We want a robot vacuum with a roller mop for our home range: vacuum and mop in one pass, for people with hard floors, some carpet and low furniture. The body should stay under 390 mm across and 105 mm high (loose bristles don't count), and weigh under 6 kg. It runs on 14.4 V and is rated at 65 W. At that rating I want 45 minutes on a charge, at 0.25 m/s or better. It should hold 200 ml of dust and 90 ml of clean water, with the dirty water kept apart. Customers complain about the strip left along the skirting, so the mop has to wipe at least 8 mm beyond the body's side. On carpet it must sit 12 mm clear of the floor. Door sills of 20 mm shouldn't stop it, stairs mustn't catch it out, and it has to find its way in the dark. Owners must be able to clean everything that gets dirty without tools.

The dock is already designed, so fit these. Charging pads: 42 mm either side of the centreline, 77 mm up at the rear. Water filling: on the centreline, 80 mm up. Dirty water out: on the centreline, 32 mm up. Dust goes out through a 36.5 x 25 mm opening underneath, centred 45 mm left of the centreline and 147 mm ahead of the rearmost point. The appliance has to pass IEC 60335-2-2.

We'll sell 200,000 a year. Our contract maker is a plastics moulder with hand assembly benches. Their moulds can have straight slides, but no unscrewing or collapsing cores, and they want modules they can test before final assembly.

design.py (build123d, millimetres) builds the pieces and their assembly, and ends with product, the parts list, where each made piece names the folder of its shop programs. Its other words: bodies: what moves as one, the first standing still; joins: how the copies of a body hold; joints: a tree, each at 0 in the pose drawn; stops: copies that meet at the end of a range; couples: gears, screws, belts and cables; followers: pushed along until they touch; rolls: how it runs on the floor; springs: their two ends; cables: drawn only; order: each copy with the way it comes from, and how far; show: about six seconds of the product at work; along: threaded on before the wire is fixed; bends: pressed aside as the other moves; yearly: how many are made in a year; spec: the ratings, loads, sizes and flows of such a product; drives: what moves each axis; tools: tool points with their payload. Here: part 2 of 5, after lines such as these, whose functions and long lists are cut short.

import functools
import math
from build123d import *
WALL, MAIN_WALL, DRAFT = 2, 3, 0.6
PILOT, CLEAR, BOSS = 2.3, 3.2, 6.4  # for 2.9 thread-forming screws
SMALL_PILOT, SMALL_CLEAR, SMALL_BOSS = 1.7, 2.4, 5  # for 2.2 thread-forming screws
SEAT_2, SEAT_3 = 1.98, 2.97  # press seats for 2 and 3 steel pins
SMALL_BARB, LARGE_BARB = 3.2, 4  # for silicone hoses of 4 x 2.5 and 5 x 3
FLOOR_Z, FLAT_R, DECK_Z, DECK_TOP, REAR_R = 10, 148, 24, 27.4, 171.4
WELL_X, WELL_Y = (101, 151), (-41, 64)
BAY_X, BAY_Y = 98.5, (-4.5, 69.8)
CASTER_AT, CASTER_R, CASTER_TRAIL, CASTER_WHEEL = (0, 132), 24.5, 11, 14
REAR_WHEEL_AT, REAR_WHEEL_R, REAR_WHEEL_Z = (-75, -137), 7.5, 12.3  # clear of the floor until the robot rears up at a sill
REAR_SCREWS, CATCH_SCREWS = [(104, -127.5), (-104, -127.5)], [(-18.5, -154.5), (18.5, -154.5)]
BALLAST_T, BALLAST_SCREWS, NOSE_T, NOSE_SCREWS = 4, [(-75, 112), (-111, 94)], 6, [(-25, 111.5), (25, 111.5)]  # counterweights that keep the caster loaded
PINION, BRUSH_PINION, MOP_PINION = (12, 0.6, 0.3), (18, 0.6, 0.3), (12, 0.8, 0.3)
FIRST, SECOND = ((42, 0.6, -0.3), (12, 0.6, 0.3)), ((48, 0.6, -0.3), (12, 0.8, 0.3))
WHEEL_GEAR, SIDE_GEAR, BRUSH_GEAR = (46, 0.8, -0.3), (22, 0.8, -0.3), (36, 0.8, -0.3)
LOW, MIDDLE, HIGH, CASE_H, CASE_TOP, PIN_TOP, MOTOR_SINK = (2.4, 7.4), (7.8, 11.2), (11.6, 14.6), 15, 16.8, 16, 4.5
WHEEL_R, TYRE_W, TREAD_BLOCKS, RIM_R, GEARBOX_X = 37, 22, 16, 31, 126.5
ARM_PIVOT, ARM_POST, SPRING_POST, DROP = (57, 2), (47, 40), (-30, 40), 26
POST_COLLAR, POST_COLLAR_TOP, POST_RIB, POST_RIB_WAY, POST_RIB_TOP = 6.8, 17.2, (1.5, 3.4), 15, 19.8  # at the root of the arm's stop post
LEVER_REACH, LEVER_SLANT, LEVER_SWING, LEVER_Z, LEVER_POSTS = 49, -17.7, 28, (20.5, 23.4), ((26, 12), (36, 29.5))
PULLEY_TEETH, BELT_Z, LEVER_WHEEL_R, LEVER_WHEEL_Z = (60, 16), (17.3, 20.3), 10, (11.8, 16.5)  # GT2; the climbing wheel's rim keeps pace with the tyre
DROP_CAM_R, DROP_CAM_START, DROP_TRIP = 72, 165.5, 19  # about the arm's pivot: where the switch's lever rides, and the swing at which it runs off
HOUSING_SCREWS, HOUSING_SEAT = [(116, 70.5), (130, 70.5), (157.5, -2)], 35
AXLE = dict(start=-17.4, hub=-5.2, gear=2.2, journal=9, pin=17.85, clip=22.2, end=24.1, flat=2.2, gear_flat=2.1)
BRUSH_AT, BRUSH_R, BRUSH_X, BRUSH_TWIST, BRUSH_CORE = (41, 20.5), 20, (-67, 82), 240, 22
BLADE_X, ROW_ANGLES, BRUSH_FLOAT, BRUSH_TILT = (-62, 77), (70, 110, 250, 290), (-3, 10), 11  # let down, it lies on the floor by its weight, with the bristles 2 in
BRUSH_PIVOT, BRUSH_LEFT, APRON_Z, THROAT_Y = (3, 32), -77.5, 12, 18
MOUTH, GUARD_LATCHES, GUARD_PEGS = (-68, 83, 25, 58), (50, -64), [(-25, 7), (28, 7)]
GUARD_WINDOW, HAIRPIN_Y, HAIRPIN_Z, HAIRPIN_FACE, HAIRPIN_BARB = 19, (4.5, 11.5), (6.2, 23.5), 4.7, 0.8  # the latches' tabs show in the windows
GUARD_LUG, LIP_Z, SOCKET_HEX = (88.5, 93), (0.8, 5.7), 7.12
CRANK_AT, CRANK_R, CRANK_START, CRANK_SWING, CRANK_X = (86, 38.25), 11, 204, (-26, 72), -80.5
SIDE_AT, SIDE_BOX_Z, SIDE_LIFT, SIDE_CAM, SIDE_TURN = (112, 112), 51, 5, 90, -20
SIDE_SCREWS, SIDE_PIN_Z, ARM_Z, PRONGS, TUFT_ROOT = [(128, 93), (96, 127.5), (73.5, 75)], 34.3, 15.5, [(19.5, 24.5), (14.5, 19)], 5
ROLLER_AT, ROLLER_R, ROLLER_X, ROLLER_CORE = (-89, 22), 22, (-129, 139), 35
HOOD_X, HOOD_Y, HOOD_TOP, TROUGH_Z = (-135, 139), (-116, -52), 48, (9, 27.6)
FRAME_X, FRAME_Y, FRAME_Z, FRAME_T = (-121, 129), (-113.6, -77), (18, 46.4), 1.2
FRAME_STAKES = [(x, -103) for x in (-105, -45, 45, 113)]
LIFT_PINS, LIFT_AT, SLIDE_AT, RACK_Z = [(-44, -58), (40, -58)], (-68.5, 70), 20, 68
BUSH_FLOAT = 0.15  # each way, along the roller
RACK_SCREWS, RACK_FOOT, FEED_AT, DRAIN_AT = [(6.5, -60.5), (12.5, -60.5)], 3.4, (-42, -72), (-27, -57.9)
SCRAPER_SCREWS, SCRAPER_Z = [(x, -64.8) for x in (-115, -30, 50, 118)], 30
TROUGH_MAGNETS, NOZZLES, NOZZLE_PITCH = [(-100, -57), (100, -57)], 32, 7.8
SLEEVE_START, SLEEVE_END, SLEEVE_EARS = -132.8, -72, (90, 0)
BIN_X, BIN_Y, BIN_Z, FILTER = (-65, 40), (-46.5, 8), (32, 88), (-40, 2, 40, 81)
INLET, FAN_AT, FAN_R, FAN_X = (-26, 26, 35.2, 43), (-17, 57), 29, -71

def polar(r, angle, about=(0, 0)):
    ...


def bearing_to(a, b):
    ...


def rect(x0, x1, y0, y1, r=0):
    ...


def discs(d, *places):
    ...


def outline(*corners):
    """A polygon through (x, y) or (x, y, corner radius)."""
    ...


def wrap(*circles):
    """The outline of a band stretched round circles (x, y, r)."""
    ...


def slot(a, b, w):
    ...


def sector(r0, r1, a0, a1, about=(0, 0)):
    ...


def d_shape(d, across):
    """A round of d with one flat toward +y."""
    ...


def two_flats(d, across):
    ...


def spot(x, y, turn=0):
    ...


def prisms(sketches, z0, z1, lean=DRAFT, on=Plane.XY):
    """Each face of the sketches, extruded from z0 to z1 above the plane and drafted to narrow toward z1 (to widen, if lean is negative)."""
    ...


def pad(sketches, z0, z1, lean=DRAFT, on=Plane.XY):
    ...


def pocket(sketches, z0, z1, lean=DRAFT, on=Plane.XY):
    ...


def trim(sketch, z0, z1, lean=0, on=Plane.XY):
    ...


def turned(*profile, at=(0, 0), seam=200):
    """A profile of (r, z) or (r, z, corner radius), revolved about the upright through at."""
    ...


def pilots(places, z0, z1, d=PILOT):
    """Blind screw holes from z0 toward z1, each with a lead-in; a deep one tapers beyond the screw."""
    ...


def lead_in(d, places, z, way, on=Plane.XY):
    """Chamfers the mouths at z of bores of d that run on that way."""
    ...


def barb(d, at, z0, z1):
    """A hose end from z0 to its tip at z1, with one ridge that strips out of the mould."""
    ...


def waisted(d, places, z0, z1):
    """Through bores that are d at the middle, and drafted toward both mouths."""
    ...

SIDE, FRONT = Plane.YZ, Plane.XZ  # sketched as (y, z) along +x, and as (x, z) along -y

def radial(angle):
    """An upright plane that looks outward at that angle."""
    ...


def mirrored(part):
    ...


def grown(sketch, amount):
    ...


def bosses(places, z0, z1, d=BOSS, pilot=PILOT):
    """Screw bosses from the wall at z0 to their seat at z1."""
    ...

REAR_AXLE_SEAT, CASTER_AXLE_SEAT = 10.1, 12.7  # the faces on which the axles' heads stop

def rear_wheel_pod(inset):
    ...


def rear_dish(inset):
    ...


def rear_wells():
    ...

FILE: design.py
@functools.cache
def make_rear_cover():
    x, y = REAR_WHEEL_AT
    with BuildPart() as p:
        add(rear_dish(0))
        pad(rear_wheel_pod(0), DECK_Z - 1, 8.8, 3)
        add(rear_dish(MAIN_WALL), mode=Mode.SUBTRACT)
        pocket(rear_wheel_pod(WALL), DECK_Z, 10.8, 3)
        add(rear_wells())
        pocket(discs(7, *REAR_SCREWS), FLOOR_Z, DECK_Z - WALL, 1)
        pocket(discs(CLEAR, *REAR_SCREWS), DECK_Z - 3, DECK_Z, 0)
        pocket(discs(5, *CATCH_SCREWS), FLOOR_Z, 19.5, 1)
        pocket(discs(SMALL_CLEAR, *CATCH_SCREWS), 19, 22, 0)
        pocket(rect(x - 6, x + 6, y - 8.5, y + 8.5, 3), 8, 11.5, 0)
        pocket(discs(SEAT_2, (y, REAR_WHEEL_Z)), x - 15, x + 15, 0, SIDE)
        pocket(discs(3.4, (y, REAR_WHEEL_Z)), x - REAR_AXLE_SEAT, x - 30, 0, SIDE)
    return p.part


def make_box_catch():
    """A sprung tongue whose 45 degree ramp lets the box go at a pull of 12 N."""
    with BuildPart() as p:
        pad(outline((-22, -157.5), (22, -157.5), (22, -151.5), (6, -151.5), (6, -131.5), (-6, -131.5), (-6, -151.5), (-22, -151.5)), 21, 22.8, 0)
        pad(outline((-135.5, 22), (-135.5, 23.2), (-133.2, 25.3), (-132.7, 25.3), (-131.5, 24.1), (-131.5, 22)), -5, 5, 0, SIDE)
        pad(discs(SMALL_BOSS, *CATCH_SCREWS), 22, 25.7, 1)
        pocket(discs(SMALL_PILOT, *CATCH_SCREWS), 20, 26, 0)
    return p.part


def ballast_plan():
    return outline((-67, 79.5, 2), (-126, 79.5, 2), (-107, 104), (-82, 125), (-54, 139, 2), (-54, 107.5, 2), (-67, 107.5, 3))


def make_ballast():
    with BuildPart() as p:
        pad(ballast_plan(), 0, BALLAST_T, 0)
        pocket(discs(CLEAR, *BALLAST_SCREWS), 0, BALLAST_T, 0)
    return p.part


def nose_plan():
    return outline((-38, 107.6, 3), (38, 107.6, 3), (38, 139, 3), (32, 145, 3), (32, 157, 3), (-32, 157, 3), (-32, 133.5, 3.5), (-38, 133.5, 2)) - discs(10.6, CASTER_AT)


def make_nose_weight():
    with BuildPart() as p:
        pad(nose_plan(), 0, NOSE_T, 0)
        pocket(discs(CLEAR, *NOSE_SCREWS), 0, NOSE_T, 0)
    return p.part


def make_caster_fork():
    bowl = lambda t: turned((0, 7 + t), (10, 7.6 + t, 30), (21 - 0.6 * t, 12 + t, 9), (CASTER_R - 0.1 - t, 18), (CASTER_R - t, 22 + t), (0, 22 + t), seam=270)
    with BuildPart() as p:
        add(bowl(0))
        add(bowl(WALL), mode=Mode.SUBTRACT)
        add(caster_fender())
        pad(discs(9), 30, 35, 1)
        add(fender_room(), mode=Mode.SUBTRACT)
        pad(discs(9), 29.5, 27, 1)
        pocket(discs(4.95), 26, 36, 0)
        lead_in(4.95, [(0, 0)], 35, -1)
        pocket(discs(SEAT_3, (-CASTER_TRAIL, CASTER_WHEEL)), -25, 25, 0, SIDE)
        pocket(discs(4.4, (-CASTER_TRAIL, CASTER_WHEEL)), CASTER_AXLE_SEAT, 25, 0, SIDE)
    return p.part


def fender_room():
    return prisms(rect(-10.8, 10.8, -30, 4.5), 5, 29)


def caster_fender():
    with BuildPart() as p:
        pad(rect(-13, 13, -17, 6.7), 8, 31)
        add(turned((0, 8), (10, 8.6), (20.4, 13.5), (23.4, 18), (23.4, 32), (0, 32), seam=270), mode=Mode.INTERSECT)
    return p.part


def barrel_wheel(r, r_end, width, bore):
    """A crowned wheel about z, cored from both sides down to a middle web."""
    h = width / 2
    with BuildPart() as p:
        with BuildSketch(Plane.XZ):
            with BuildLine():
                ThreePointArc((r_end, -h), (r, 0), (r_end, h))
                Polyline((r_end, h), (0, h), (0, -h), (r_end, -h))
            make_face()
        revolve(axis=Axis.Z)
        waisted(bore, [(0, 0)], -h, h)
        for way in (-1, 1):
            pocket(discs(2 * r_end - 2.6) - discs(bore + 3), way * h, way, 1)
    return p.part


def make_caster_wheel():
    return barrel_wheel(CASTER_WHEEL, 11.5, 20, 3.12)


def make_rear_wheel():
    return barrel_wheel(REAR_WHEEL_R, 6.6, 10, 2.15)


def pin_profile(d, length):
    return [(0, -length), (d / 2 - 0.4, -length), (d / 2, 0.6 - length), (d / 2, 0), (0.8 * d, 0), (0.8 * d, 0.3 * d - 0.3), (0.8 * d - 0.3, 0.3 * d), (0, 0.3 * d)]


PIVOT_PIN, CASTER_STEM = (5, 26.4), (5, 16.5)  # knurled where they are pressed in


def headed_pin(d, length):
    with BuildPart() as p:
        add(turned(*pin_profile(d, length)))
    return p.part


def make_pivot_pin():
    return headed_pin(*PIVOT_PIN)


def make_caster_stem():
    return headed_pin(*CASTER_STEM)


# ---------------------------------------------------------------- gears and gearboxes

BACKLASH = 0.08  # off each tooth, in modules


def teeth_of(gear):
    """An involute wheel in plan, with a tooth on +x."""
    count, module, shift = gear
    pitch, pressure = module * count / 2, math.radians(20)
    base, tip, root = pitch * math.cos(pressure), pitch + module * (1 + shift), pitch - module * (1.25 - shift)
    involute = lambda r: math.tan(a := math.acos(min(1, base / r))) - a
    half = lambda r: math.degrees((math.pi / 2 + 2 * shift * math.tan(pressure) - BACKLASH) / count + involute(pitch) - involute(r))
    foot = base if base > root + 0.1 else root
    edges = []
    for middle in (360 * k / count for k in range(count)):
        rise, fall = ([polar(r, middle + way * half(r)) for r in (foot, (foot + tip) / 2, tip)] for way in (-1, 1))
        gap = [polar(root, middle + half(foot)), polar(root, middle + 360 / count - half(foot))]
        edges += [Edge.make_three_point_arc(*rise), Edge.make_line(rise[2], fall[2]), Edge.make_three_point_arc(*fall[::-1]), Edge.make_line(*gap)]
        if foot > root:
            edges += [Edge.make_line(polar(root, middle - half(foot)), rise[0]), Edge.make_line(fall[0], gap[0])]
    return Face(Wire(edges))


def rack_teeth(start, count, module):
    """The corners of a rack's teeth as (along, out from the pitch line); the first tooth's middle is at start."""
    slope, half = math.tan(math.radians(20)), module * (math.pi / 2 - BACKLASH) / 2
    tooth = [(-half - 1.25 * module * slope, -1.25 * module), (-half + 0.9 * module * slope, 0.9 * module)]
    tooth += [(-u, h) for u, h in tooth[::-1]]
    return [(start + k * math.pi * module + u, h) for k in range(count) for u, h in tooth]


def span(a, b):
    return a[1] * (a[0] + b[0]) / 2


def tip_radius(gear):
    return gear[1] * (gear[0] / 2 + 1 + gear[2])


class Gearbox:
    """A spur train from its output at the origin to its motor. stages: (wheel, the pinion that drives it, the angle at which that lies)."""

    def __init__(self, stages, screws, sink, turn=0):
        self.stages, self.screws, self.sink = stages, screws, sink
        self.centres, self.turns = [(0, 0)], [turn]
        for wheel, pinion, angle in stages:
            self.centres.append(polar(span(wheel, pinion), angle, self.centres[-1]))
            self.turns.append(angle + 180 - (180 - wheel[0] * (angle - self.turns[-1])) / pinion[0])
        self.motor, self.motor_turn = self.centres[-1], stages[-1][2] + 90
        self.pins = list(zip(self.centres[1:-1], (3, 2)))
        self.ratio = math.prod(wheel[0] / pinion[0] for wheel, pinion, angle in stages)

    def room(self, more=0):
        return wrap(*[(*at, tip_radius(stage[0]) + 0.7 + more) for at, stage in zip(self.centres, self.stages)], (*self.motor, 13 + more))

    def plan(self, less=0):
        return self.room(1.8 - less) + discs(SMALL_BOSS + 0.4 - 2 * less, *self.screws)

    def motor_screws(self, pitch):
        return [polar(way * pitch / 2, self.motor_turn, self.motor) for way in (-1, 1)]


WHEEL_BOX = Gearbox([(WHEEL_GEAR, SECOND[1], 2), (SECOND[0], FIRST[1], 63), (FIRST[0], PINION, 15)], [polar(22, 210), (13.5, 27.8), (50.5, 5.8)], MOTOR_SINK)
SIDE_BOX = Gearbox([(SIDE_GEAR, SECOND[1], 225), (SECOND[0], FIRST[1], 200), (FIRST[0], PINION, 290)], [(-10.4, 9.3), (5.5, -20), (-39.5, -26.8)], MOTOR_SINK, SIDE_TURN - 90)
BRUSH_BOX = Gearbox([(BRUSH_GEAR, SECOND[1], 99), (SECOND[0], BRUSH_PINION, 93)], [(-19.5, 8), (16.6, 8), (-4, 54.2)], 0)
BRUSH_BOX_EARS = [(-22.5, 15), (20.5, 15)]
SMALL_MOTOR_PITCH, BRUSH_MOTOR_PITCH = 17, 16  # the screw holes of 370 and 385 motor faces


def gear_case(box, pitch, boss_d, clear):
    """The features that all gear cases share: tub, motor seat, pin seats and lid screws. The pins are shut in at both ends."""
    pad(box.plan(), 0, CASE_H)
    pocket(box.room(0.15) - discs(SMALL_BOSS - 0.2, *box.screws), CASE_H, WALL)
    if box.sink:
        pad(discs(28, box.motor), 1, box.sink + 1.6, 1)
        pocket(discs(25, box.motor), 0, box.sink, 1)
    pocket([discs(boss_d + 0.2, box.motor), discs(clear, *box.motor_screws(pitch))], 0, box.sink + 2.1, 0)
    for (at, d), top in zip(box.pins, (LOW[0] - 0.2, box.sink + 1.7)):
        pad(discs(d + 3.4, at), 1, top, 1)
        if box.sink and d > 2:
            pad(discs(d + 2.6, at), 1, -1, 1)
        pocket(discs(0.99 * d, at), top, PIN_TOP - (16 if d > 2 else 14), 0)
        lead_in(0.99 * d, [at], top, -1)
    pilots(box.screws, CASE_H, CASE_H - 7, SMALL_PILOT)


def gear_lid(box):
    pad(box.plan(0.15), CASE_H, CASE_TOP, 0)
    pocket(discs(SMALL_CLEAR, *box.screws), CASE_H, CASE_TOP, 0)
    for at, d in box.pins:
        pocket(discs(d + 0.04, at), CASE_H, PIN_TOP + 0.05, 0)
        lead_in(d + 0.04, [at], CASE_H, 1)


def bearing_boss(d, depth):
    pad(discs(d + 4.2), 1, -depth, 1)
    pocket(discs(0.995 * d), -depth, 0, 0)
    lead_in(0.995 * d, [(0, 0)], -depth, 1)
    pocket(discs(d - 2), 0, WALL, 0)


PINION_BLANK, BRUSH_PINION_BLANK, SHAFT_FLAT = (2.03, 4), (2.33, 5), 0.4  # bore and width; how deep the motors' shafts are cut


def pinion(gear, bore, width):
    with BuildPart() as p:
        pad(teeth_of(gear), 0, width, 0)
        pocket(d_shape(bore, bore - SHAFT_FLAT), 0, width, 0)
    return p.part


def make_pinion():
    return pinion(PINION, *PINION_BLANK)


def make_brush_pinion():
    return pinion(BRUSH_PINION, *BRUSH_PINION_BLANK)


@functools.cache
def make_first_gear():
    with BuildPart() as p:
        pad(teeth_of(FIRST[0]), HIGH[0], HIGH[1], 0)
        pad(teeth_of(FIRST[1]), MOTOR_SINK + 1.9, HIGH[0], 0)
        pad(discs(5), HIGH[1], CASE_H - 0.15, 0)
        pocket(discs(2.15), 0, CASE_H, 0)
    return p.part


@functools.cache
def make_second_gear():
    with BuildPart() as p:
        pad(teeth_of(SECOND[0]), *MIDDLE, 0)
        pad(teeth_of(SECOND[1]), LOW[0] - 0.1, MIDDLE[0], 0)
        pocket(discs(24) - discs(7), MIDDLE[1], MIDDLE[0] + 2.2, 0)
        pad(discs(6.4), MIDDLE[1], CASE_H - 0.15, 1)
        pocket(discs(3.15), 0, CASE_H, 0)
    return p.part


def output_gear(gear, hub):
    """The last wheel of a train: rim, web and hub."""
    pad(teeth_of(gear), *LOW, 0)
    pocket(discs(2 * tip_radius(gear) - 7.6) - discs(hub), LOW[1], LOW[0] + 2.3, 0)


@functools.cache
def make_wheel_gear():
    with BuildPart() as p:
        output_gear(WHEEL_GEAR, 10.6)
        pad(discs(10.6), AXLE["gear"], LOW[0], 0)
        pad(discs(10.6), LOW[1], AXLE["journal"] - 0.1, 1)
        pocket(two_flats(5.96, 2 * AXLE["gear_flat"] - 0.04), 0, CASE_H, 0)
        pocket(two_flats(6.6, 2 * AXLE["gear_flat"] + 0.6), AXLE["gear"], AXLE["gear"] + 0.7, 30)
    return p.part


def make_side_gear():
    with BuildPart() as p:
        output_gear(SIDE_GEAR, 8.4)
        pocket(discs(9.6), LOW[0], SPINDLE["flat"] - SIDE_BOX_Z, 0)
        pocket(d_shape(4.96, 4.56), 0, CASE_H, 0)
    return p.part


def hexagon(across):
    return outline(*[polar(across / math.sqrt(3), 60 * k) for k in range(6)])

def make_brush_gear():
    with BuildPart() as p:
        output_gear(BRUSH_GEAR, 9)
        pad(discs(10), 0, LOW[0], 0)
        pad(discs(8.02), -5, 0, 0)
        pad(hexagon(6.8), -5, -12.5)
        pad(discs(7), LOW[1], CASE_H - 0.15, 1)
        pad(discs(4), LOW[1], CASE_TOP, 0)
        pocket(discs(3.4), -12.5, CASE_H - 3, 1)
    return p.part


def make_mop_pinion():
    with BuildPart() as p:
        pad(teeth_of(MOP_PINION), 3.5, 9.5, 0)
        pad(discs(7), 1.5, 3.5, 0)
        pocket(d_shape(2.97, 2.47), 0, 10, 0)
    return p.part


# ---------------------------------------------------------------- wheel modules, drawn for the right side about the axle

def swung(point, angle, about=(0, 0)):
    return polar(math.dist(point, about), bearing_to(about, point) + angle, about)


def arc_slot(point, angle, about, w):
    with BuildSketch() as s:
        with BuildLine(mode=Mode.PRIVATE) as path:
            ThreePointArc(*[swung(point, a, about) for a in (0, angle / 2, angle)])
        SlotArc(path.wire(), w)
    return s.sketch


LEVER_TIP, LEVER_PEG, LEVER_PIN, PLATE_Z = polar(LEVER_REACH, LEVER_SLANT), polar(27, -31), polar(25, 58), WELL_X[1] - GEARBOX_X
PULLEY_R = [count / math.pi - 0.254 for count in PULLEY_TEETH]
SWITCH_TIP, SWITCH_TURN = (7.2, 6.45), DROP_CAM_START + 90  # the lever's tip from the middle of the switch, and the way it points
SWITCH_AT = polar(-SWITCH_TIP[0], SWITCH_TURN, polar(DROP_CAM_R + SWITCH_TIP[1], DROP_CAM_START, ARM_PIVOT))
SWITCH_PEGS = [polar(u, SWITCH_TURN, SWITCH_AT) for u in (-3.25, 3.25)]


def drop_cam():
    """A horn about the arm's pivot. It keeps the drop switch pressed until the wheel has fallen 20 of its 25."""
    at, end = lambda less, angle: polar(DROP_CAM_R + 0.12 - less, angle, ARM_PIVOT), DROP_CAM_START - DROP_TRIP
    with BuildSketch() as s:
        with BuildLine():
            ThreePointArc(at(0, 172), at(0, 160), at(0, end))
            Polyline(at(0, end), at(2.2, end - 3), at(3, end - 3))
            ThreePointArc(at(3, end - 3), at(3, 160), at(3, 172))
            Line(at(3, 172), at(0, 172))
        make_face()
    return s.sketch


def lever_cam():
    """The window for the lever's pin. Its rear edge keeps the lever level as the arm falls, which lowers the climbing wheel out of the well."""
    pin, about = (LEVER_PIN[0] + 0.13, LEVER_PIN[1]), (ARM_PIVOT[0] + LEVER_PIN[0] + 0.13, ARM_PIVOT[1] + LEVER_PIN[1])
    top, foot = swung(pin, -1, about), swung(pin, DROP + 1, about)
    return arc_slot(top, DROP + 2, about, 4.3) + wrap(*[(*at, 2.1) for at in (top, foot)], *[(*swung(LEVER_PIN, -a), 2.6) for a in (LEVER_SWING / 2, LEVER_SWING)])


@functools.cache
def make_wheel_case():
    box = WHEEL_BOX
    with BuildPart() as p:
        pad([wrap((*ARM_PIVOT, 4.7), (53, 9, 2)), wrap((*ARM_POST, 3.6), (43, 35, 1.2), (51, 34.5, 1.2)), drop_cam()], 0, CASE_H)
        gear_case(box, SMALL_MOTOR_PITCH, 6.4, CLEAR)
        bearing_boss(13, 5)
        waisted(5.15, [ARM_PIVOT], 0, CASE_H)
        # the post that carries the spring and stops the arm's drop; a collar and a rib take the blow
        pad(discs(4.2, ARM_POST), CASE_H - 1, PLATE_Z + 1.8, 0.5)
        pad(discs(POST_COLLAR, ARM_POST), CASE_H - 1, POST_COLLAR_TOP, 1)
        pad(slot(ARM_POST, polar(POST_RIB[0], POST_RIB_WAY, ARM_POST), POST_RIB[1]), CASE_H - 1, POST_RIB_TOP, 1)
        pocket(discs(3.8, ARM_POST), 0, CASE_H - 2, 1)
    return p.part


@functools.cache
def make_wheel_lid():
    with BuildPart() as p:
        gear_lid(WHEEL_BOX)
        pad(discs(8), CASE_H + 1, AXLE["journal"] + 0.2, 1)
        pocket(discs(4.12), 0, CASE_TOP, 0)
        lead_in(4.12, [(0, 0)], AXLE["journal"] + 0.2, 1)
        pad(discs(4.4, LEVER_PEG), CASE_TOP - 1, LEVER_Z[0] + 1.6, 0)
        pocket(discs(1.8, LEVER_PEG), CASE_H, LEVER_Z[0], 1)
        pad(discs(2.5, LEVER_POSTS[1]), CASE_TOP - 1, PLATE_Z - 0.3, 0)
    return p.part


def housing_plan(t):
    y0, y1, z0 = WELL_Y[0] - t - 0.5, WELL_Y[1] + t + 0.5, DECK_TOP - WHEEL_R - (0 if t else 3)
    return outline((y0, z0), (y1, z0), (y1, 44.5 + t, 9 + t), (y0, 44.5 + t, 6 + t))


HOUSING_MOUTH = WELL_X[0] + 0.3 - GEARBOX_X


def housing_ears():
    return [outline((WELL_Y[1] + 1, HOUSING_MOUTH), (74.7, HOUSING_MOUTH), (74.2, 8), (WELL_Y[1] + 1, 8)), outline((-6.2, PLATE_Z + 1), (2.2, PLATE_Z + 1), (1.8, 34.8), (-5.8, 34.8))]


def arm_stop(inset):
    """The block on which the back of the gear case bears when the wheel is pressed right up."""
    far, r0, r1 = WHEEL_BOX.centres[2], tip_radius(WHEEL_GEAR) + 2.5, tip_radius(FIRST[0]) + 2.5
    back = r0 - (PLATE_Z + 1) * math.tan(math.radians(DRAFT)) + 0.02
    return spot(0, 0, bearing_to((0, 0), far) + math.degrees(math.acos((r0 - r1) / math.hypot(*far)))) * rect(back + inset, back + 6.2 - inset, inset - 15, -7 - inset)


@functools.cache
def make_wheel_housing(staked=True):
    mouth, seat = HOUSING_MOUTH, HOUSING_SEAT - WHEEL_R
    with BuildPart() as p:
        pad(housing_plan(1.8) + rect(WELL_Y[0] - 2.3, WELL_Y[1] + 2.3, -20, 0), mouth, PLATE_Z + 2.4, 0.5)
        pocket(housing_plan(0) + rect(WELL_Y[0] - 0.5, WELL_Y[1] + 0.5, -30, 0), mouth, PLATE_Z, 0.5)
        trim(rect(-60, 90, DECK_TOP - WHEEL_R, 60), -40, 40)
        # pivot boss, spring post, heat stakes for the switch, the upper stop, the slot whose end stops the arm's drop, and the lever's cam
        pad(discs(9, ARM_PIVOT), PLATE_Z + 1, CASE_H + 0.2, 1)
        pocket(discs(4.95, ARM_PIVOT), 0, 30, 0)
        lead_in(4.95, [ARM_PIVOT], CASE_H + 0.2, 1)
        pocket(discs(5.6, ARM_PIVOT), PLATE_Z + 2.4, CASE_H + 7.5, 1)
        pad(discs(4.2, SPRING_POST), PLATE_Z + 1, 15, 0.5)
        pad(discs(4.2, *SWITCH_PEGS), PLATE_Z + 1, 14.8, 1)
        pad(discs(1.9, *SWITCH_PEGS), 15, 9 - (0 if staked else 0.6 * (3.2 / 1.9) ** 2), 0)
        if staked:
            pad(discs(3.2, *SWITCH_PEGS), 9, 8.4, 0)
        pad(arm_stop(0), PLATE_Z + 1, 10)
        pocket(arm_stop(1.7), PLATE_Z + 2.4, 11.8)
        pocket([arc_slot(swung(ARM_POST, -0.8, ARM_PIVOT), DROP + 0.5, ARM_PIVOT, 4.45), lever_cam()], PLATE_Z - 1, 30, 0)
        # ears
        pad(housing_ears(), -seat, -seat - 2.4, 0, FRONT)
        pocket(discs(CLEAR, *[(y, x - GEARBOX_X) for x, y in HOUSING_SCREWS]), -seat - 3, -seat + 1, 0, FRONT)
    return p.part


def lever_plan(inset):
    return wrap((0, 0, 9 - inset), (*LEVER_PIN, 4 - inset), (*LEVER_TIP, 8 - inset)) + wrap((0, 0, 8.9 - inset), (9, -27, 3 - inset), (24, -18, 4 - inset))


@functools.cache
def make_lever():
    z0, z1 = LEVER_Z
    with BuildPart() as p:
        # rims at the foot and round the small pulley, then the blade
        pad(lever_plan(0), z0, CASE_TOP + 0.5, 1)
        pocket(lever_plan(1.4), CASE_TOP, z0, 1)
        pocket(rect(-20, 60, -22.3, 40) - spot(*LEVER_TIP, LEVER_SLANT) * rect(0.5, 12, -12, 12) + rect(20, 46, -30, 0), CASE_TOP, z0, 1)
        pad(lever_plan(0), z0, z1, 0)
        # spring post, cam pin and the climbing wheel's stub axle
        pad(discs(2.5, LEVER_POSTS[0]), z0, CASE_TOP + 0.3, 0)
        pad(discs(4, LEVER_PIN), z1, PLATE_Z + 2.2, 0)
        pad(discs(5.2, LEVER_TIP), z0, LEVER_WHEEL_Z[0] - 0.1, 0.5)
        pilots([LEVER_TIP], LEVER_WHEEL_Z[0] - 0.1, 18.6, SMALL_PILOT)
        pocket(slot((0, 0), (-12, 0), 8), z1, AXLE["clip"] - 0.1, 0)
        pocket([discs(4.15), arc_slot(swung(LEVER_PEG, 0.2), LEVER_SWING - 0.4, (0, 0), 4.6)], z0, z1, 0)
    return p.part


def make_left_wheel_case():
    return mirrored(make_wheel_case())


def make_left_wheel_lid():
    return mirrored(make_wheel_lid())


def make_left_wheel_housing(staked=True):
    return mirrored(make_wheel_housing(staked))


def make_left_lever():
    return mirrored(make_lever())


def belt_teeth(k):
    count, r = PULLEY_TEETH[k], PULLEY_R[k]
    return discs(2 * r) - discs(1.15, *[polar(r - 0.2, 360 * n / count) for n in range(count)])


def make_pulley():
    with BuildPart() as p:
        pad(belt_teeth(0), CASE_TOP + 0.2, LEVER_Z[0] - 0.1, 0)
        pocket(discs(32) - discs(13.4), LEVER_Z[0] - 0.1, CASE_TOP + 2, 0)
        pocket(discs(3.95), 0, 25, 0)
        pocket(rect(-0.78, 0.78, -5.05, 5.05), CASE_TOP, AXLE["pin"] + 0.76, 0)
    return p.part


def lever_splines():
    return outline(*[polar(r, 60 * k + a) for k in range(6) for r, a in ((6.6, -16), (7.3, -12), (7.3, 12), (6.6, 16))])


@functools.cache
def make_lever_hub():
    z0, z1 = LEVER_WHEEL_Z
    with BuildPart() as p:
        pad(lever_splines(), z0, z1, 0)
        pad(discs(11.4), z1, BELT_Z[0] - 0.05, 0)
        pad(belt_teeth(1), z1, LEVER_Z[0] - 0.1, 0)
        pocket(discs(10.6) - discs(8), z0, z1 - 1.4, 1)
        pocket(discs(5.35), 0, 25, 0)
    return p.part


def make_lever_wheel():
    teeth = [polar(r, 30 * k + a) for k in range(12) for r, a in ((LEVER_WHEEL_R - 1.6, -10), (LEVER_WHEEL_R, -4), (LEVER_WHEEL_R, 4), (LEVER_WHEEL_R - 1.6, 10))]
    with BuildPart() as p:
        pad(outline(*teeth) - lever_splines(), *LEVER_WHEEL_Z, 0)
    return p.part


def axle_profile():
    a = AXLE
    return [(0, a["start"]), (2.6, a["start"]), (3, a["start"] + 0.4), (3, a["journal"] - 0.4), (2.6, a["journal"]), (2, a["journal"]), (2, a["clip"]), (1.6, a["clip"]),
            (1.6, a["clip"] + 0.7), (2, a["clip"] + 0.7), (2, a["end"] - 0.2), (1.8, a["end"]), (0, a["end"])]


def make_axle():
    a = AXLE
    with BuildPart() as p:
        add(turned(*axle_profile()))
        for side in (-1, 1):
            pocket(rect(-4, 4, side * a["flat"], side * 4), a["start"], a["hub"], 0)
            pocket(rect(-4, 4, side * a["gear_flat"], side * 4), a["gear"], a["journal"], 0)
        pocket(discs(1.5, (0, a["pin"])), -3, 3, 0, FRONT)
        pocket(discs(3), a["start"], a["start"] + 7.5, 0)  # M3
        pocket(discs(2.5), a["start"], a["start"] + 9.5, 0)
    return p.part


TYRE_MIDDLE = -0.5 - TYRE_W / 2


@functools.cache
def make_wheel_hub():
    with BuildPart() as p:
        pad(discs(2 * RIM_R - 2), TYRE_MIDDLE - 1.5, TYRE_MIDDLE + 1.5, 0)
        for way, reach in ((1, 4.5), (-1, 6.5)):
            pad(discs(2 * RIM_R) - discs(2 * RIM_R - 6), TYRE_MIDDLE, TYRE_MIDDLE + way * TYRE_W / 2, 1)
            pad([spot(0, 0, 60 * k) * rect(4.5, RIM_R - 1, -0.8, 0.8) for k in range(6)], TYRE_MIDDLE, TYRE_MIDDLE + way * reach, 1)
        pad(discs(11), TYRE_MIDDLE, AXLE["hub"] - 0.4, 1)
        pad(discs(8), AXLE["hub"] - 1, -5, 0)
        pad(discs(11), TYRE_MIDDLE, -19.5, 1)
        for end, lean in ((AXLE["start"], 0), (AXLE["hub"], -DRAFT)):
            pocket(two_flats(5.96, 2 * AXLE["flat"] - 0.04), TYRE_MIDDLE, end, lean)
        pocket(two_flats(6.3, 2 * AXLE["flat"] + 0.6), AXLE["hub"], AXLE["hub"] - 0.7, 30)
        pocket(discs(6.5), AXLE["hub"], 0, 0)
        pocket(discs(CLEAR), -20, 0, 0)
    return p.part


@functools.cache
def make_tyre():
    pitch, half = 360 / TREAD_BLOCKS, TYRE_W / 2
    lip = RIM_R - half * math.tan(math.radians(1))
    groove = outline((WHEEL_R - 3, -2.2), (WHEEL_R + 1, -3.8), (WHEEL_R + 1, 3.8), (WHEEL_R - 3, 2.2))
    with BuildPart() as p:
        add(turned((RIM_R, TYRE_MIDDLE), (lip, TYRE_MIDDLE - half), (WHEEL_R - 0.1, TYRE_MIDDLE - half), (WHEEL_R, TYRE_MIDDLE), (WHEEL_R - 0.1, TYRE_MIDDLE + half), (lip, TYRE_MIDDLE + half), seam=3))
        for way, start in ((1, 0), (-1, pitch / 2)):
            edge = TYRE_MIDDLE + way * half
            pocket([spot(0, 0, start + k * pitch) * groove for k in range(TREAD_BLOCKS)], edge, TYRE_MIDDLE + way * 0.3, 1)
            pocket(discs(2, *[polar(WHEEL_R - 3, start + pitch * (k + 0.5)) for k in range(TREAD_BLOCKS)]), edge, edge - way * 3, 0)
    return p.part


# ---------------------------------------------------------------- main brush

BRUSH_BOX_AT = Plane((BRUSH_LEFT, *BRUSH_AT), x_dir=(0, -1, 0), z_dir=(-1, 0, 0)).location
BRUSH_SHAFT = Plane((0, *BRUSH_AT), x_dir=(0, 1, 0), z_dir=(1, 0, 0)).location
BRUSH_BEARING_X, FINGER_X, LUG_Z = 86, (-75.5, -71.5), APRON_Z + WALL + 0.25
FINGER_Z = polar(CRANK_R, CRANK_START, CRANK_AT)[1] + 2
BRUSH_BOX_SCREWS = [(BRUSH_AT[0] - u, BRUSH_AT[1] + v) for u, v in BRUSH_BOX_EARS]


def vault(r, foot):
    """An arch about the brush's axis, with drafted legs."""
    y, z = BRUSH_AT
    return wrap((y, z, r), (y, foot - 40, r + 1)) & rect(-10, 90, foot, 90)


def barrel(section, x0, x1, lean=0.7):
    """A section along x, with its ends drafted from the apron upward."""
    with BuildPart() as p:
        pad(section, x0 - 1, x1 + 1, 0, SIDE)
        trim(rect(x0, x1, -20, 100), APRON_Z - 1, 60, lean)
    return p.part


def brush_rooms():
    """The brush's chamber, the seat of its bearing, and the gaps at both its ends."""
    return [barrel(vault(BRUSH_R + 1.5, APRON_Z - 1), BRUSH_LEFT + 3.3, BRUSH_BEARING_X - 1.7), barrel(vault(5.5, APRON_Z - 1), BRUSH_BEARING_X - 0.2, BRUSH_BEARING_X + 5.2),
            *prisms(vault(4, APRON_Z - 1), BRUSH_BEARING_X - 3, BRUSH_BEARING_X + 1, 0, SIDE), *prisms(vault(10.3, APRON_Z - 1), BRUSH_LEFT - 1, BRUSH_LEFT + 4, 0, SIDE)]


@functools.cache
def make_brush_housing():
    y, z = BRUSH_AT
    with BuildPart() as p:
        add(barrel(vault(BRUSH_R + 4.2, APRON_Z), BRUSH_LEFT + 0.6, BRUSH_BEARING_X + 0.7))
        add(barrel(vault(7.6, APRON_Z), BRUSH_BEARING_X, BRUSH_BEARING_X + 7.5))
        pad(outline((15.6, APRON_Z), (66.8, APRON_Z), (66.4, 41, 4), (16, 41, 4)), BRUSH_LEFT, BRUSH_LEFT + 3, 0, SIDE)
        pad(rect(INLET[0] - 5.6, INLET[1] + 5.6, THROAT_Y - 0.3, y), APRON_Z, 46.5)
        pad(rect(-BAY_X + 0.6, BAY_X - 0.6, -3, 66.8) - rect(-BAY_X, BRUSH_LEFT, y - 17.4, y + 17.4), APRON_Z, APRON_Z + WALL, 0)
        pad([rect(side * (BAY_X - 0.6), side * (BAY_X - 4.6), BRUSH_PIVOT[0] - 4, BRUSH_PIVOT[0] + 4) for side in (-1, 1)], APRON_Z + 1, BRUSH_PIVOT[1] + 4)
        pad(brush_finger(), FINGER_Z, FINGER_Z + 3, 0)
        pad(outline((58, APRON_Z + WALL), (66.8, APRON_Z + WALL), (67.1, FINGER_Z), (58, FINGER_Z)), *FINGER_X, 0, SIDE)
        for (u, v), foot in zip(BRUSH_BOX_SCREWS, (31, 25)):
            pad(rect(BRUSH_LEFT + 2.5, BRUSH_LEFT + 5.8, u - 2.7, u + 2.7), foot, v + 3)
        add(brush_rooms(), mode=Mode.SUBTRACT)
        pocket(rect(INLET[0] - 3, INLET[1] + 3, THROAT_Y + 1.7, y - 2), APRON_Z - 1, 44)
        pocket(rect(*INLET, 2), -THROAT_Y - 3, -THROAT_Y + 2, 0, FRONT)
        pocket([discs(3.25, *GUARD_PEGS), rect(GUARD_LUG[0] - 0.3, GUARD_LUG[1] + 0.3, 60.2, 64.1), *[latch_slot(x) for x in GUARD_LATCHES]], APRON_Z, APRON_Z + WALL, 0)
        pocket(discs(SMALL_PILOT, *BRUSH_BOX_SCREWS), BRUSH_LEFT - 1, BRUSH_LEFT + 5, 0, SIDE)
        for side in (-1, 1):
            pocket(discs(SEAT_3, BRUSH_PIVOT), side * 92, side * 100, 0, SIDE)
    return p.part


def brush_finger():
    """What the lift's crank pushes up."""
    return rect(*FINGER_X, 58, CRANK_AT[0] - 4.3)


def guard_section(t):
    return outline((-3 + t, APRON_Z + t), (-2.8 + t, 7.5 + t), (8, 4.6 + t, 20), (26, 3 + t, 40), (57, 5.6 + t, 20), (66.8 - t, 9.4 + 0.8 * t), (66.9 - t, APRON_Z + t))


def guard_windows():
    return [rect(x - GUARD_WINDOW / 2, x + GUARD_WINDOW / 2, 3.5, 12.5, 1) for x in GUARD_LATCHES]


def in_window(x, u):
    """So far outward from the inner edge of the window at x."""
    return x + math.copysign(1, x) * (u - GUARD_WINDOW / 2)


def latch_slot(x):
    """Its rear end lets the hairpin swing in with the guard."""
    return rect(in_window(x, -1.8), in_window(x, HAIRPIN_FACE + 0.1), HAIRPIN_Y[0] - 2.4, HAIRPIN_Y[1] + 0.3)


def hairpin(x):
    """A latch seen from the front. Its free leg carries the barb and hangs in the window, where a finger pinches it inward."""
    (foot, top), face, catch = HAIRPIN_Z, HAIRPIN_FACE, APRON_Z + WALL + 0.02
    barb_edge = [(face - 0.05, catch + 2.6), (face + HAIRPIN_BARB, catch + 0.5), (face + HAIRPIN_BARB, catch), (face, catch)]
    corners = [(-1.4, foot), (-1.2, top, 2.7), (face - 0.15, top, 2.7), *barb_edge, (face - 0.1, foot), (face - 1.3, foot), (face - 1.5, top - 1.3, 1.4), (0.2, top - 1.3, 1.4), (0, foot)]
    return outline(*[(in_window(x, u), *rest) for u, *rest in corners[::1 if x < 0 else -1]])


def guard_latches():
    with BuildPart() as p:
        pad([hairpin(x) for x in GUARD_LATCHES], 0, -HAIRPIN_Y[1] - 1, 0, FRONT)
        trim(rect(BRUSH_LEFT, BAY_X, *HAIRPIN_Y), 0, HAIRPIN_Z[1] + 1, DRAFT)
    return p.part


def guard_body(t):
    with BuildPart() as p:
        pad(guard_section(t), -90, 110, 0, SIDE)
        trim(rect(BRUSH_LEFT + 0.5 + t, BAY_X - 2.5 - t, -10, 80), APRON_Z + t, 0, 1)
    return p.part


@functools.cache
def make_brush_guard():
    x0, x1, y0, y1 = MOUTH
    with BuildPart() as p:
        add(guard_body(0))
        add(guard_body(2.2), mode=Mode.SUBTRACT)
        pad(rect(BRUSH_LEFT + 1.5, BAY_X - 3.5, 14, 15.6), 5, APRON_Z, 1)
        pad(rect(BRUSH_BEARING_X + 0.8, BRUSH_BEARING_X + 4.2, BRUSH_AT[0] - 3.8, BRUSH_AT[0] + 3.8), 5.4, BRUSH_AT[1] - 5.5, 1)
        pad(rect(x0, x1, y0 - 4, y0 + 1), 4.5, LIP_Z[1], 0)  # the lip's seat
        pocket(outline((x0, y0, 2), (x1, y0, 2), (x1, y1, 9), (x0, y1, 9)), 0, 9, 0)
        pocket(discs(21, BRUSH_AT), BRUSH_LEFT, BRUSH_LEFT + 5.3, 0, SIDE)
        # skids, pads, and the two latches over their finger windows
        for x in (-72.5, 88):
            pad(outline((24, 4), (26, 2.2), (56, 4.3, 12), (61, 6.9), (58, 7)), x - 1.4, x + 1.4, 0, SIDE)
        pad([rect(x - 4.5, x + 4.5, 3, 10, 1) for x in (72, 6, -46)], 6.2, 4, 2)
        pad(discs(3.1, *GUARD_PEGS), 6.2, APRON_Z + WALL, DRAFT)
        pad(outline((62.2, 9.5), (66, 9.5), (66, APRON_Z), (64, APRON_Z), (64, LUG_Z), (65.3, LUG_Z), (65.3, LUG_Z + 1.6), (62.3, LUG_Z + 1.6)), *GUARD_LUG, 0, SIDE)  # hooks in at the front
        pocket(guard_windows(), 0, 9, 0)
        add(guard_latches())
    return p.part


def lip_section():
    y, (foot, seat) = MOUTH[2], LIP_Z
    return [(y - 3.8, seat), (y, seat), (y, foot), (y + 0.8, foot), (y + 0.8, seat + 0.8), (y - 3.8, seat + 0.8)]


LIP_X = (MOUTH[0] + 2, MOUTH[1] - 2)


def make_guard_lip():
    """Wipes the floor behind the mouth."""
    with BuildPart() as p:
        pad(outline(*lip_section()), *LIP_X, 0, SIDE)
    return p.part


BOOT_LIP = BIN_Y[1] - 1.5


def make_boot():
    """A collar of sponge rubber that leans on the bin wherever the brush floats."""
    mouth = rect(*INLET, 2)
    with BuildPart() as p:
        pad(grown(mouth, 3.1), -BOOT_LIP, -THROAT_Y + 0.05, DRAFT, FRONT)
        pocket(mouth, -BOOT_LIP, -THROAT_Y, DRAFT, FRONT)
    return p.part


@functools.cache
def make_brush_case():
    with BuildPart() as p:
        pad([slot(at, (at[0] * 0.7, at[1]), 5.4) for at in BRUSH_BOX_EARS], 0, WALL, 0)
        gear_case(BRUSH_BOX, BRUSH_MOTOR_PITCH, 10, 2.7)
        bearing_boss(16, 5)
        pocket(discs(SMALL_CLEAR, *BRUSH_BOX_EARS), 0, WALL, 0)
    return p.part


def make_brush_lid():
    with BuildPart() as p:
        gear_lid(BRUSH_BOX)
        pocket(discs(4.15), CASE_H, CASE_TOP, 0)
    return p.part


def make_brush_core():
    with BuildPart() as p:
        pad(discs(BRUSH_CORE) - discs(BRUSH_CORE - 4), BRUSH_X[0] - 2, BRUSH_X[1], 0)
    return p.part


def twisted(section, z0, z1):
    start = Pos(0, 0, z0) * Rot(0, 0, BRUSH_TWIST * (z0 - BRUSH_X[0]) / (BRUSH_X[1] - BRUSH_X[0])) * section
    return Solid.extrude_linear_with_rotation(start.face(), (0, 0, z0), (0, 0, z1 - z0), BRUSH_TWIST * (z1 - z0) / (BRUSH_X[1] - BRUSH_X[0]))


def row_section(more=0):
    """Bristles on a dovetail back."""
    r = BRUSH_CORE / 2
    half = [(r + 1.3, 1.3 + more), (r + 3.4, 0.9 + more), (BRUSH_AT[1] - 0.05, 1.4)]
    return outline(*half, *[(u, -v) for u, v in half[::-1]])


@functools.cache
def make_brush_blade():
    """A sleeve that is moulded on the core, with two helical vanes and four dovetail channels."""
    r = BRUSH_CORE / 2
    vane = outline((r + 0.5, -1.4), (BRUSH_R, -0.7), (BRUSH_R, 0.7), (r + 0.5, 1.4))
    with BuildSketch() as section:
        add([discs(2 * r + 2.4), *[spot(0, 0, a) * vane for a in (0, 180)], *[sector(r, r + 3.2, a - 13, a + 13) for a in ROW_ANGLES]])
        add([discs(2 * r), *[spot(0, 0, a) * row_section(-0.02) for a in ROW_ANGLES]], mode=Mode.SUBTRACT)
    with BuildPart() as p:
        add(twisted(section.sketch, *BLADE_X))
    return p.part


@functools.cache
def make_bristle_row():
    with BuildPart() as p:
        add(twisted(row_section(), *BLADE_X))
    return p.part


def brush_plug(z, way, reach):
    """The cup that closes an end of the brush's core; its collar shuts the bristles' channels."""
    pad(discs(BRUSH_CORE + 3.6), z, z - 1.5 * way, 0)
    pad(discs(BRUSH_CORE + 3.6) - discs(BRUSH_CORE + 0.06), z, reach, 1)
    pad(discs(BRUSH_CORE - 4.04), z, z + 6 * way, 0.8)


def make_brush_socket():
    """Its hexagon is a short waist between two funnels, so that the brush tilts 11 degrees on its drive and comes out."""
    z = BRUSH_X[0] - 2
    with BuildPart() as p:
        brush_plug(z, 1, BLADE_X[0] - 0.1)
        pocket(discs(15), z + 6, z + 0.5, 1)
        pad(discs(12.2), z, z + 4.5, 1)
        pocket(hexagon(SOCKET_HEX), z - 1.5, z + 4.5, 0)
        pocket(hexagon(SOCKET_HEX), z - 0.3, z - 1.5, -15)
        pocket(hexagon(SOCKET_HEX), z + 1.3, z + 4.5, -13)
    return p.part


def make_brush_stub():
    z = BRUSH_X[1]
    with BuildPart() as p:
        brush_plug(z, -1, BLADE_X[1] + 0.1)
        pad(discs(7.2), z, BRUSH_BEARING_X, 3)
        pad(discs(5.02), z, BRUSH_BEARING_X + 4.8, 0)
        pocket(discs(14.6), z - 6, z - 0.5, 1)
        pocket(discs(2.2), z - 1, BRUSH_BEARING_X + 3, 1)
    return p.part


def make_crank():
    with BuildPart() as p:
        pad(wrap((0, 0, 4), (CRANK_R, 0, 2.4)), 1.5, 4.4, 0)
        pad(discs(5.6), 4, 9, 1)
        pad(discs(4, (CRANK_R, 0)), 3, 9.5, 0)
        pocket(d_shape(2.97, 2.47), 0, 10, 0)
    return p.part


# ---------------------------------------------------------------- side brush, drawn about its own axis

def make_side_case():
    ears = [(x - SIDE_AT[0], y - SIDE_AT[1]) for x, y in SIDE_SCREWS]
    with BuildPart() as p:
        pad([slot(at, polar(9, bearing_to(at, min(SIDE_BOX.centres, key=lambda c: math.dist(c, at))), at), 7.6) for at in ears], 0, WALL, 0)
        gear_case(SIDE_BOX, SMALL_MOTOR_PITCH, 6.4, CLEAR)
        pad(discs(9), 1, -8, 1)
        pocket(discs(5.12), -8, WALL, 0)
        pocket(discs(CLEAR, *ears), 0, WALL, 0)
    return p.part


def make_side_lid():
    with BuildPart() as p:
        gear_lid(SIDE_BOX)
    return p.part


SPINDLE = dict(start=24.4, clip=SIDE_BOX_Z + WALL + 0.05, flat=SIDE_BOX_Z + WALL + 0.85, end=SIDE_BOX_Z + LOW[1])


def make_spindle():
    s = SPINDLE
    with BuildPart() as p:
        add(turned((0, s["start"]), (2.2, s["start"]), (2.5, s["start"] + 0.3), (2.5, s["clip"]), (2, s["clip"]), (2, s["flat"]), (2.5, s["flat"]),
                   (2.5, s["end"] - 0.3), (2.2, s["end"]), (0, s["end"])))
        pocket(rect(-3, 3, 2.1, 3), s["flat"], s["end"], 0)
        pocket(discs(2, (0, SIDE_PIN_Z)), -3, 3, 0, FRONT)
    return p.part


def helix_wedge(rise):
    """What lies under a helical face that stands so far above the cross pin's path."""
    with BuildPart() as p:
        for a in range(-SIDE_CAM - 30, 31, 15):
            with BuildSketch(radial(a - 90)):
                add(rect(2, 6, 13, SIDE_PIN_Z + rise + a * SIDE_LIFT / SIDE_CAM))
        loft()
    return p.part


def cam_room():
    """The room in which the cross pin runs a quarter turn."""
    with BuildPart() as p:
        add(helix_wedge(1.6))
        trim(rect(-1.02, 7, -7, 1.02), 20, SIDE_PIN_Z + 1.02)
    return p.part


def cam_finger():
    """The hub's ramp under the cross pin."""
    with BuildPart() as p:
        add(helix_wedge(-1.6))
        trim((discs(9.8) - discs(4.9)) & rect(-1.1, 7, -7, 1.1), 14, SIDE_PIN_Z - 1.05, 0.7)
    return p.part


HUB_LEG, HUB_CATCH = 7.3, SIDE_PIN_Z + WALL + 1.04


def make_side_sleeve():
    collar = SIDE_PIN_Z + 1.02
    with BuildPart() as p:
        pad(discs(20.4), 22.5, 44.5)
        pocket(discs(17), 22.5, collar)
        pocket(discs(16.6), 44.5, collar + WALL)
        pad(discs(9.4), collar + 0.5, collar - SIDE_LIFT - 3, 1)
        add([spot(0, 0, a) * cam_room() for a in (0, 180)], mode=Mode.SUBTRACT)
        pocket(discs(5.15), 20, 45, 0)
        pocket([rect(side * 5.2, side * (HUB_LEG + 0.05), -2, 2) for side in (-1, 1)], collar, collar + WALL, 0)  # for the hub's legs
    return p.part


def make_drag_pad():
    """Brakes the sleeve, so that it rides right up its cam when the spindle reverses."""
    with BuildPart() as p:
        pad(sector(9.4, 14.85, 195, 255), 0, 5, 0)
    return p.part


def prong(r, *corners):
    """A round arm of the side brush: straight runs joined by arcs."""
    with BuildPart() as p:
        with BuildLine(Plane.XY.offset(ARM_Z)) as path:
            FilletPolyline(*corners, radius=9)
        with BuildSketch(Plane(path.line @ 0, z_dir=path.line % 0)):
            Circle(r)
        sweep()
    return p.part


def make_side_hub():
    (x1, y1), (x2, y2) = PRONGS
    with BuildPart() as p:
        add(turned((0, 12.5), (3, 12.5), (10.4, 12.8, 3), (12, ARM_Z), (11.8, 21.5), (10.2, 22.5), (8.42, 22.5), (8.3, 26), (0, 26)))
        add(prong(2.1, (-1, 7), (-1, 14), (x1 - 10, y1), (x1, y1)))
        add(prong(1.9, (-0.9, 13.9), (x2 - 8, y2), (x2, y2)))
        pocket(discs(14.4), 26, 15, 1)
        add([spot(0, 0, a) * cam_finger() for a in (0, 180)])
        r, z = HUB_LEG, HUB_CATCH
        leg = outline((r - 1.45, 14.5), (r, 14.5), (r, z), (r + 0.55, z + 0.2), (r + 0.55, z + 0.6), (r - 0.3, z + 2.5), (r - 1.15, z + 2.5))
        add([spot(0, 0, a) * (prisms(leg, -3, 3, 0, FRONT)[0] & prisms(rect(0, 10, -2, 2), 14, 42)[0]) for a in (0, 180)])  # it clicks on by these
        pocket([sector(8.45, 9.7, a - 35, a + 35) for a in (0, 180)], 22.5, 16, 1)
        pocket(discs(3.6), 12, 13.4, 1)
        for x, y in PRONGS:
            pocket(discs(2.1, (y, ARM_Z)), x - TUFT_ROOT, x + 1, 0, SIDE)
    return p.part


def make_tuft():
    """A bundle of bristles that fans out and sweeps down; it is set 3 lower than it lies, so the floor bends it."""
    drop = ARM_Z - 0.85
    path = Edge.make_bezier((0, 0, 0), (12, 0, 0), (16, -1, -drop), (41, -14.5, -drop))
    with BuildPart() as p:
        for t in (k / 6 for k in range(7)):
            way = path % t
            with BuildSketch(Plane(path @ t, x_dir=(-way.Y, way.X, 0), z_dir=way)):
                Ellipse(1.05 + 2.5 * t, 1 - 0.2 * t)
        loft()
        pad(discs(2.06), -TUFT_ROOT, 0.3, 0, SIDE)
    return p.part

# ---------------------------------------------------------------- mop

ROLLER_SHAFT = Plane((0, *ROLLER_AT), x_dir=(0, 1, 0), z_dir=(1, 0, 0)).location
SLEEVE_SCREWS = [polar(16, a) for a in SLEEVE_EARS]
LIFT_RACK_Y = LIFT_AT[0] + MOP_PINION[1] * (MOP_PINION[0] / 2 + MOP_PINION[2])
LEAD_SLOT = ((-33, -100), (-19, -100))
CAP_X, LATCH_Z = (HOOD_X[1] + 0.1, HOOD_X[1] + 2), (34, 43)


def hood_plan(t=0):
    (x0, x1), (y0, y1), cut = HOOD_X, HOOD_Y, 0.25 * t
    right = [(x1 + 3, y0 + 8.4 + 1.41 * t), (x1 + 3, y1 - t)] if t > 1 else [(x1 - t, y0 + 5.4 + cut), (x1 - t, y1 - t)]
    return outline((x0 + t, y1 - t), (x0 + t, y0 + 11.5 + cut), (x0 + 11.5 + cut, y0 + t), (x1 - 5.4 - cut, y0 + t), *right)


def hood_flank():
    """The hood seen from its end: the rear wall reaches lower than the front, and the end wall follows the roller."""
    y, z = ROLLER_AT
    return outline((-120, 16), (-70, 16), (-67.2, TROUGH_Z[1]), (-48, TROUGH_Z[1]), (-48, 50), (-120, 50)) + discs(33, ROLLER_AT)


def to_front_wall(at, d):
    x, y = at
    return discs(d, at) + rect(x - d / 2, x + d / 2, y, HOOD_Y[1] - 1)


def water_channel(more):
    return rect(-120.5 - more, 130.5 + more, FEED_AT[1] - 2.5 - more, FEED_AT[1] + 2.5 + more, 1.5 + more)


def hood_room():
    return prisms(hood_plan(WALL), 15, HOOD_TOP - WALL, 0.5)


@functools.cache
def make_hood(staked=True):
    y, z = ROLLER_AT
    under = HOOD_TOP - WALL
    with BuildPart() as p:
        pad(hood_plan(), 16, HOOD_TOP, 0.5)
        fillet(p.edges().group_by(Axis.Z)[-1].filter_by(lambda e: e.center().X < HOOD_X[1] - 1), 1.5)
        pad(rect(HOOD_X[0], HOOD_X[0] + WALL, y - 15, y + 17), 16, 5, 0.5)
        add(hood_room(), mode=Mode.SUBTRACT)
        trim(hood_flank(), -150, 150, 0, SIDE)
        # seat and heat stakes for the steel frame, ribs for the motor sleeve
        pocket(rect(FRAME_X[0] - 0.3, FRAME_X[1] + 0.3, FRAME_Y[0] + 1, FRAME_Y[1] + 0.3), under - 0.1, FRAME_Z[1], 0)
        pad(discs(2.9, *FRAME_STAKES), under + 1, FRAME_Z[1] - FRAME_T - (0 if staked else (5 / 2.8) ** 2), 0.8)
        if staked:
            pad(discs(5, *FRAME_STAKES), FRAME_Z[1] - FRAME_T, FRAME_Z[1] - FRAME_T - 1, 0)
        pad([rect(HOOD_X[0] + 1, SLEEVE_START, y + u - 1.6, y + u + 1.6) for u in (-13, 14)], under + 1, 19, 0)
        # bushes for the lift pins; bosses for scraper, trough and rack; hose ends
        pad([to_front_wall((u, v + 0.5), 8.3) for u, v in LIFT_PINS], under + 1, TROUGH_Z[1] + 0.4, 0.8)
        middle = (TROUGH_Z[1] + 0.4 + HOOD_TOP) / 2  # two like slots take up the pitch's scatter, and guide on both sides of the rack
        for mouth in (TROUGH_Z[1], HOOD_TOP):
            pocket([slot((u - BUSH_FLOAT, v), (u + BUSH_FLOAT, v), 4.1) for u, v in LIFT_PINS], middle, mouth, -0.7)
        lead_in(4.7, LIFT_PINS, HOOD_TOP, -1)
        bosses(SCRAPER_SCREWS, under, SCRAPER_Z + 1, SMALL_BOSS, SMALL_PILOT)
        pad(discs(8.6, *TROUGH_MAGNETS), under + 1, TROUGH_Z[1])
        pocket(discs(4.6, *TROUGH_MAGNETS), HOOD_TOP, TROUGH_Z[1] + 4.1)
        pocket(discs(6.1, *TROUGH_MAGNETS), TROUGH_Z[1], TROUGH_Z[1] + 2.1, 0)  # its magnet stands out 0.9, and centres the trough
        pad(discs(SMALL_BOSS, *RACK_SCREWS), under + 1, under - 6.2, 1)
        pilots(RACK_SCREWS, HOOD_TOP, under - 5, SMALL_PILOT)
        add([barb(SMALL_BARB, FEED_AT, under + 1, HOOD_TOP + 5), barb(LARGE_BARB, DRAIN_AT, under + 1, HOOD_TOP + 6)])
        pad(water_channel(-0.05) - water_channel(-1), under + 1, under - 0.8, 0)  # tongue for the nozzle bar's shear weld
        pad(discs(7, DRAIN_AT), under + 1, TROUGH_Z[0] + 3.5, 0.8)
        pad(rect(DRAIN_AT[0] - 3.2, DRAIN_AT[0] + 3.2, DRAIN_AT[1], HOOD_Y[1] - 1), under + 1, TROUGH_Z[1] + 0.5)
        pocket(discs(1.8, FEED_AT), under, HOOD_TOP + 6, 1)
        pocket(discs(4.1, DRAIN_AT), TROUGH_Z[0], under - 1, 0.7)
        pocket(discs(2.7, DRAIN_AT), under - 1, HOOD_TOP + 7)
        pocket(slot(*LEAD_SLOT, 4), under, HOOD_TOP, 0)
        pocket(discs(SMALL_CLEAR, *[(y + u, z + v) for u, v in SLEEVE_SCREWS]), HOOD_X[0] - 1, HOOD_X[0] + 3, 0, SIDE)
        pocket(rect(128, 136, LATCH_Z[0] - 0.3, LATCH_Z[1] + 0.3), 51, 55, 0, FRONT)
    return p.part


def cap_plan(inset):
    y, z = ROLLER_AT
    body = outline((-110.4 + inset, 16 + inset), (-70 - inset, 16 + inset), (-70 - inset, TROUGH_Z[1] + 0.3 + inset, 4), (HOOD_Y[1] - 0.2 - 5 * inset, TROUGH_Z[1] + 0.3 + inset),
                   (HOOD_Y[1] - 0.2 - 5 * inset, HOOD_TOP - 2.5 * inset, 1.5), (-110.4 + inset, HOOD_TOP - 2.5 * inset, 1.5))
    return body + discs(37.6 - 2 * inset, (y, z - 0.5))


def make_end_cap():
    with BuildPart() as p:
        pad(cap_plan(0), *CAP_X, 0, SIDE)
        pad(discs(6.8, ROLLER_AT), CAP_X[0], CAP_X[0] - 1.1, 0, SIDE)
        pad(discs(5.02, ROLLER_AT), CAP_X[0], CAP_X[0] - 6, 0, SIDE)
        pocket(discs(2.2, ROLLER_AT), CAP_X[1], CAP_X[0] - 4, 1, SIDE)
        pad([rect(-107.3, -101, 44.2, 45.9), rect(-65, -57.5, 44.2, 45.9), rect(-56.1, -54.4, 28.4, 32.5)], CAP_X[0], CAP_X[0] - 6, 1, SIDE)
        pocket(rect(-57.04, -54.36, LATCH_Z[0] - 0.04, LATCH_Z[1] + 0.04), *CAP_X, 0, SIDE)
    return p.part


def make_felt_pad():
    with BuildPart() as p:
        pad(cap_plan(1.2), 0, 1, 0)
    return p.part


def make_cap_latch():
    """A hairpin spring in the end cap; its barb shows in the hood's front wall, where a finger presses it in."""
    root = [(138.8, -57), (CAP_X[1], -57), (CAP_X[1], -54.4), (137.2, -54.4), (137.2, -56.8), (136.2, -58.8)]
    arm = [(122.8, -58.8, 0.8), (122.8, -55.6, 0.8), (135.9, -55.6), (135.9, -52.6), (132, -52.6), (128.4, -54.4), (121.5, -54.4, 2), (121.5, -60.3, 2), (137.2, -60.3)]
    with BuildPart() as p:
        for z in LATCH_Z:
            pad(outline(*root, *arm), sum(LATCH_Z) / 2, z, 0.55)
    return p.part


def trough_plan(t=0):
    return rect(HOOD_X[0] + 0.3 + t, CAP_X[1] - t, -66.6 + t, HOOD_Y[1] - t, 2.5 - t)


TROUGH_PLUG = (122, 135, -64, -55)


def make_trough():
    z0, z1 = TROUGH_Z
    with BuildPart() as p:
        pad(trough_plan(), z1, z0)
        pocket(trough_plan(1.5), z1, z0 + 1.5)
        # the lip that leans on the pile under the scraper, and leads what is wrung out inside
        pad(outline((-66, z1 - 5.2), (-68.4, z1 - 0.8), (-68.4, z1), (-66, z1)), *SCRAPER[:2], 0, SIDE)
        pocket(outline((-65, z1 - 4), (-67.6, z1 + 0.01), (-65, z1 + 0.01)), SCRAPER[0] + 1, SCRAPER[1] - 1, 0, SIDE)
        pad(discs(8.6, *TROUGH_MAGNETS), z0 + 1, z1)
        pocket(discs(5.2, *TROUGH_MAGNETS), z0, z1 - 5.8)
        pocket(discs(6.1, *TROUGH_MAGNETS), z1, z1 - 4, 0)
        pocket(rect(*TROUGH_PLUG, 1.5), z0, z0 + 1.5, 0)
        pocket([rect(-128, 66, -63.5, -55, 1), rect(70, 112, -63.5, -55, 1)], z0, z0 + 0.4, 0)
        pad([rect(x - 0.6, x + 0.6, -66.2, -63.8) for x in range(-115, 110, 25)], z0 + 0.5, z0 - 0.6, 0)
    return p.part


def make_trough_plug():
    with BuildPart() as p:
        pad(grown(rect(*TROUGH_PLUG, 1.5), 0.6), TROUGH_Z[0], TROUGH_Z[0] - 1.2, 0)
        pad(grown(rect(*TROUGH_PLUG, 1.5), 0.15), TROUGH_Z[0], TROUGH_Z[0] + 1.5, 0)
        pad(grown(rect(*TROUGH_PLUG, 1.5), 0.5), TROUGH_Z[0] + 1.5, TROUGH_Z[0] + 2.8, 25)  # bead
        pocket(grown(rect(*TROUGH_PLUG, 1.5), -1.2), TROUGH_Z[0] + 2.8, TROUGH_Z[0] + 0.3, 0)
    return p.part


SCRAPER = (-126, 136, -70, -61.5)


def make_scraper():
    with BuildPart() as p:
        pad(rect(*SCRAPER, 1), 0, 1, 0)
        pocket(discs(SMALL_CLEAR, *SCRAPER_SCREWS), 0, 1, 0)
    return p.part


def make_mop_frame():
    """A steel angle that keeps the long hood straight and presses the roller on the floor."""
    (y0, y1), (z0, z1), t = FRAME_Y, FRAME_Z, FRAME_T
    with BuildPart() as p:
        pad(outline((y0, z0), (y0 + t, z0), (y0 + t, z1 - t, t), (y1, z1 - t), (y1, z1), (y0, z1, 2 * t)), *FRAME_X, 0, SIDE)
        pocket([discs(3, *FRAME_STAKES), slot(*LEAD_SLOT, 5)], z1 - t, z1, 0)
    return p.part


def make_nozzle_bar():
    y, under = FEED_AT[1], HOOD_TOP - WALL
    with BuildPart() as p:
        pad(rect(-122, 132, y - 4, y + 4, 3), under, under - 4.6, 1)
        pocket(water_channel(0), under, under - 3.2, 1)
        with Locations((sum(ROLLER_X) / 2, y, under - 4)), GridLocations(NOZZLE_PITCH, 1, NOZZLES, 1):
            Cylinder(0.25, 3, mode=Mode.SUBTRACT)
    return p.part


def sleeve_notch():
    """Where the motor's lead leaves."""
    return prisms(spot(0, 0, 135) * rect(10, 17, -1.7, 1.7), SLEEVE_START, SLEEVE_START + 3.5, 1)
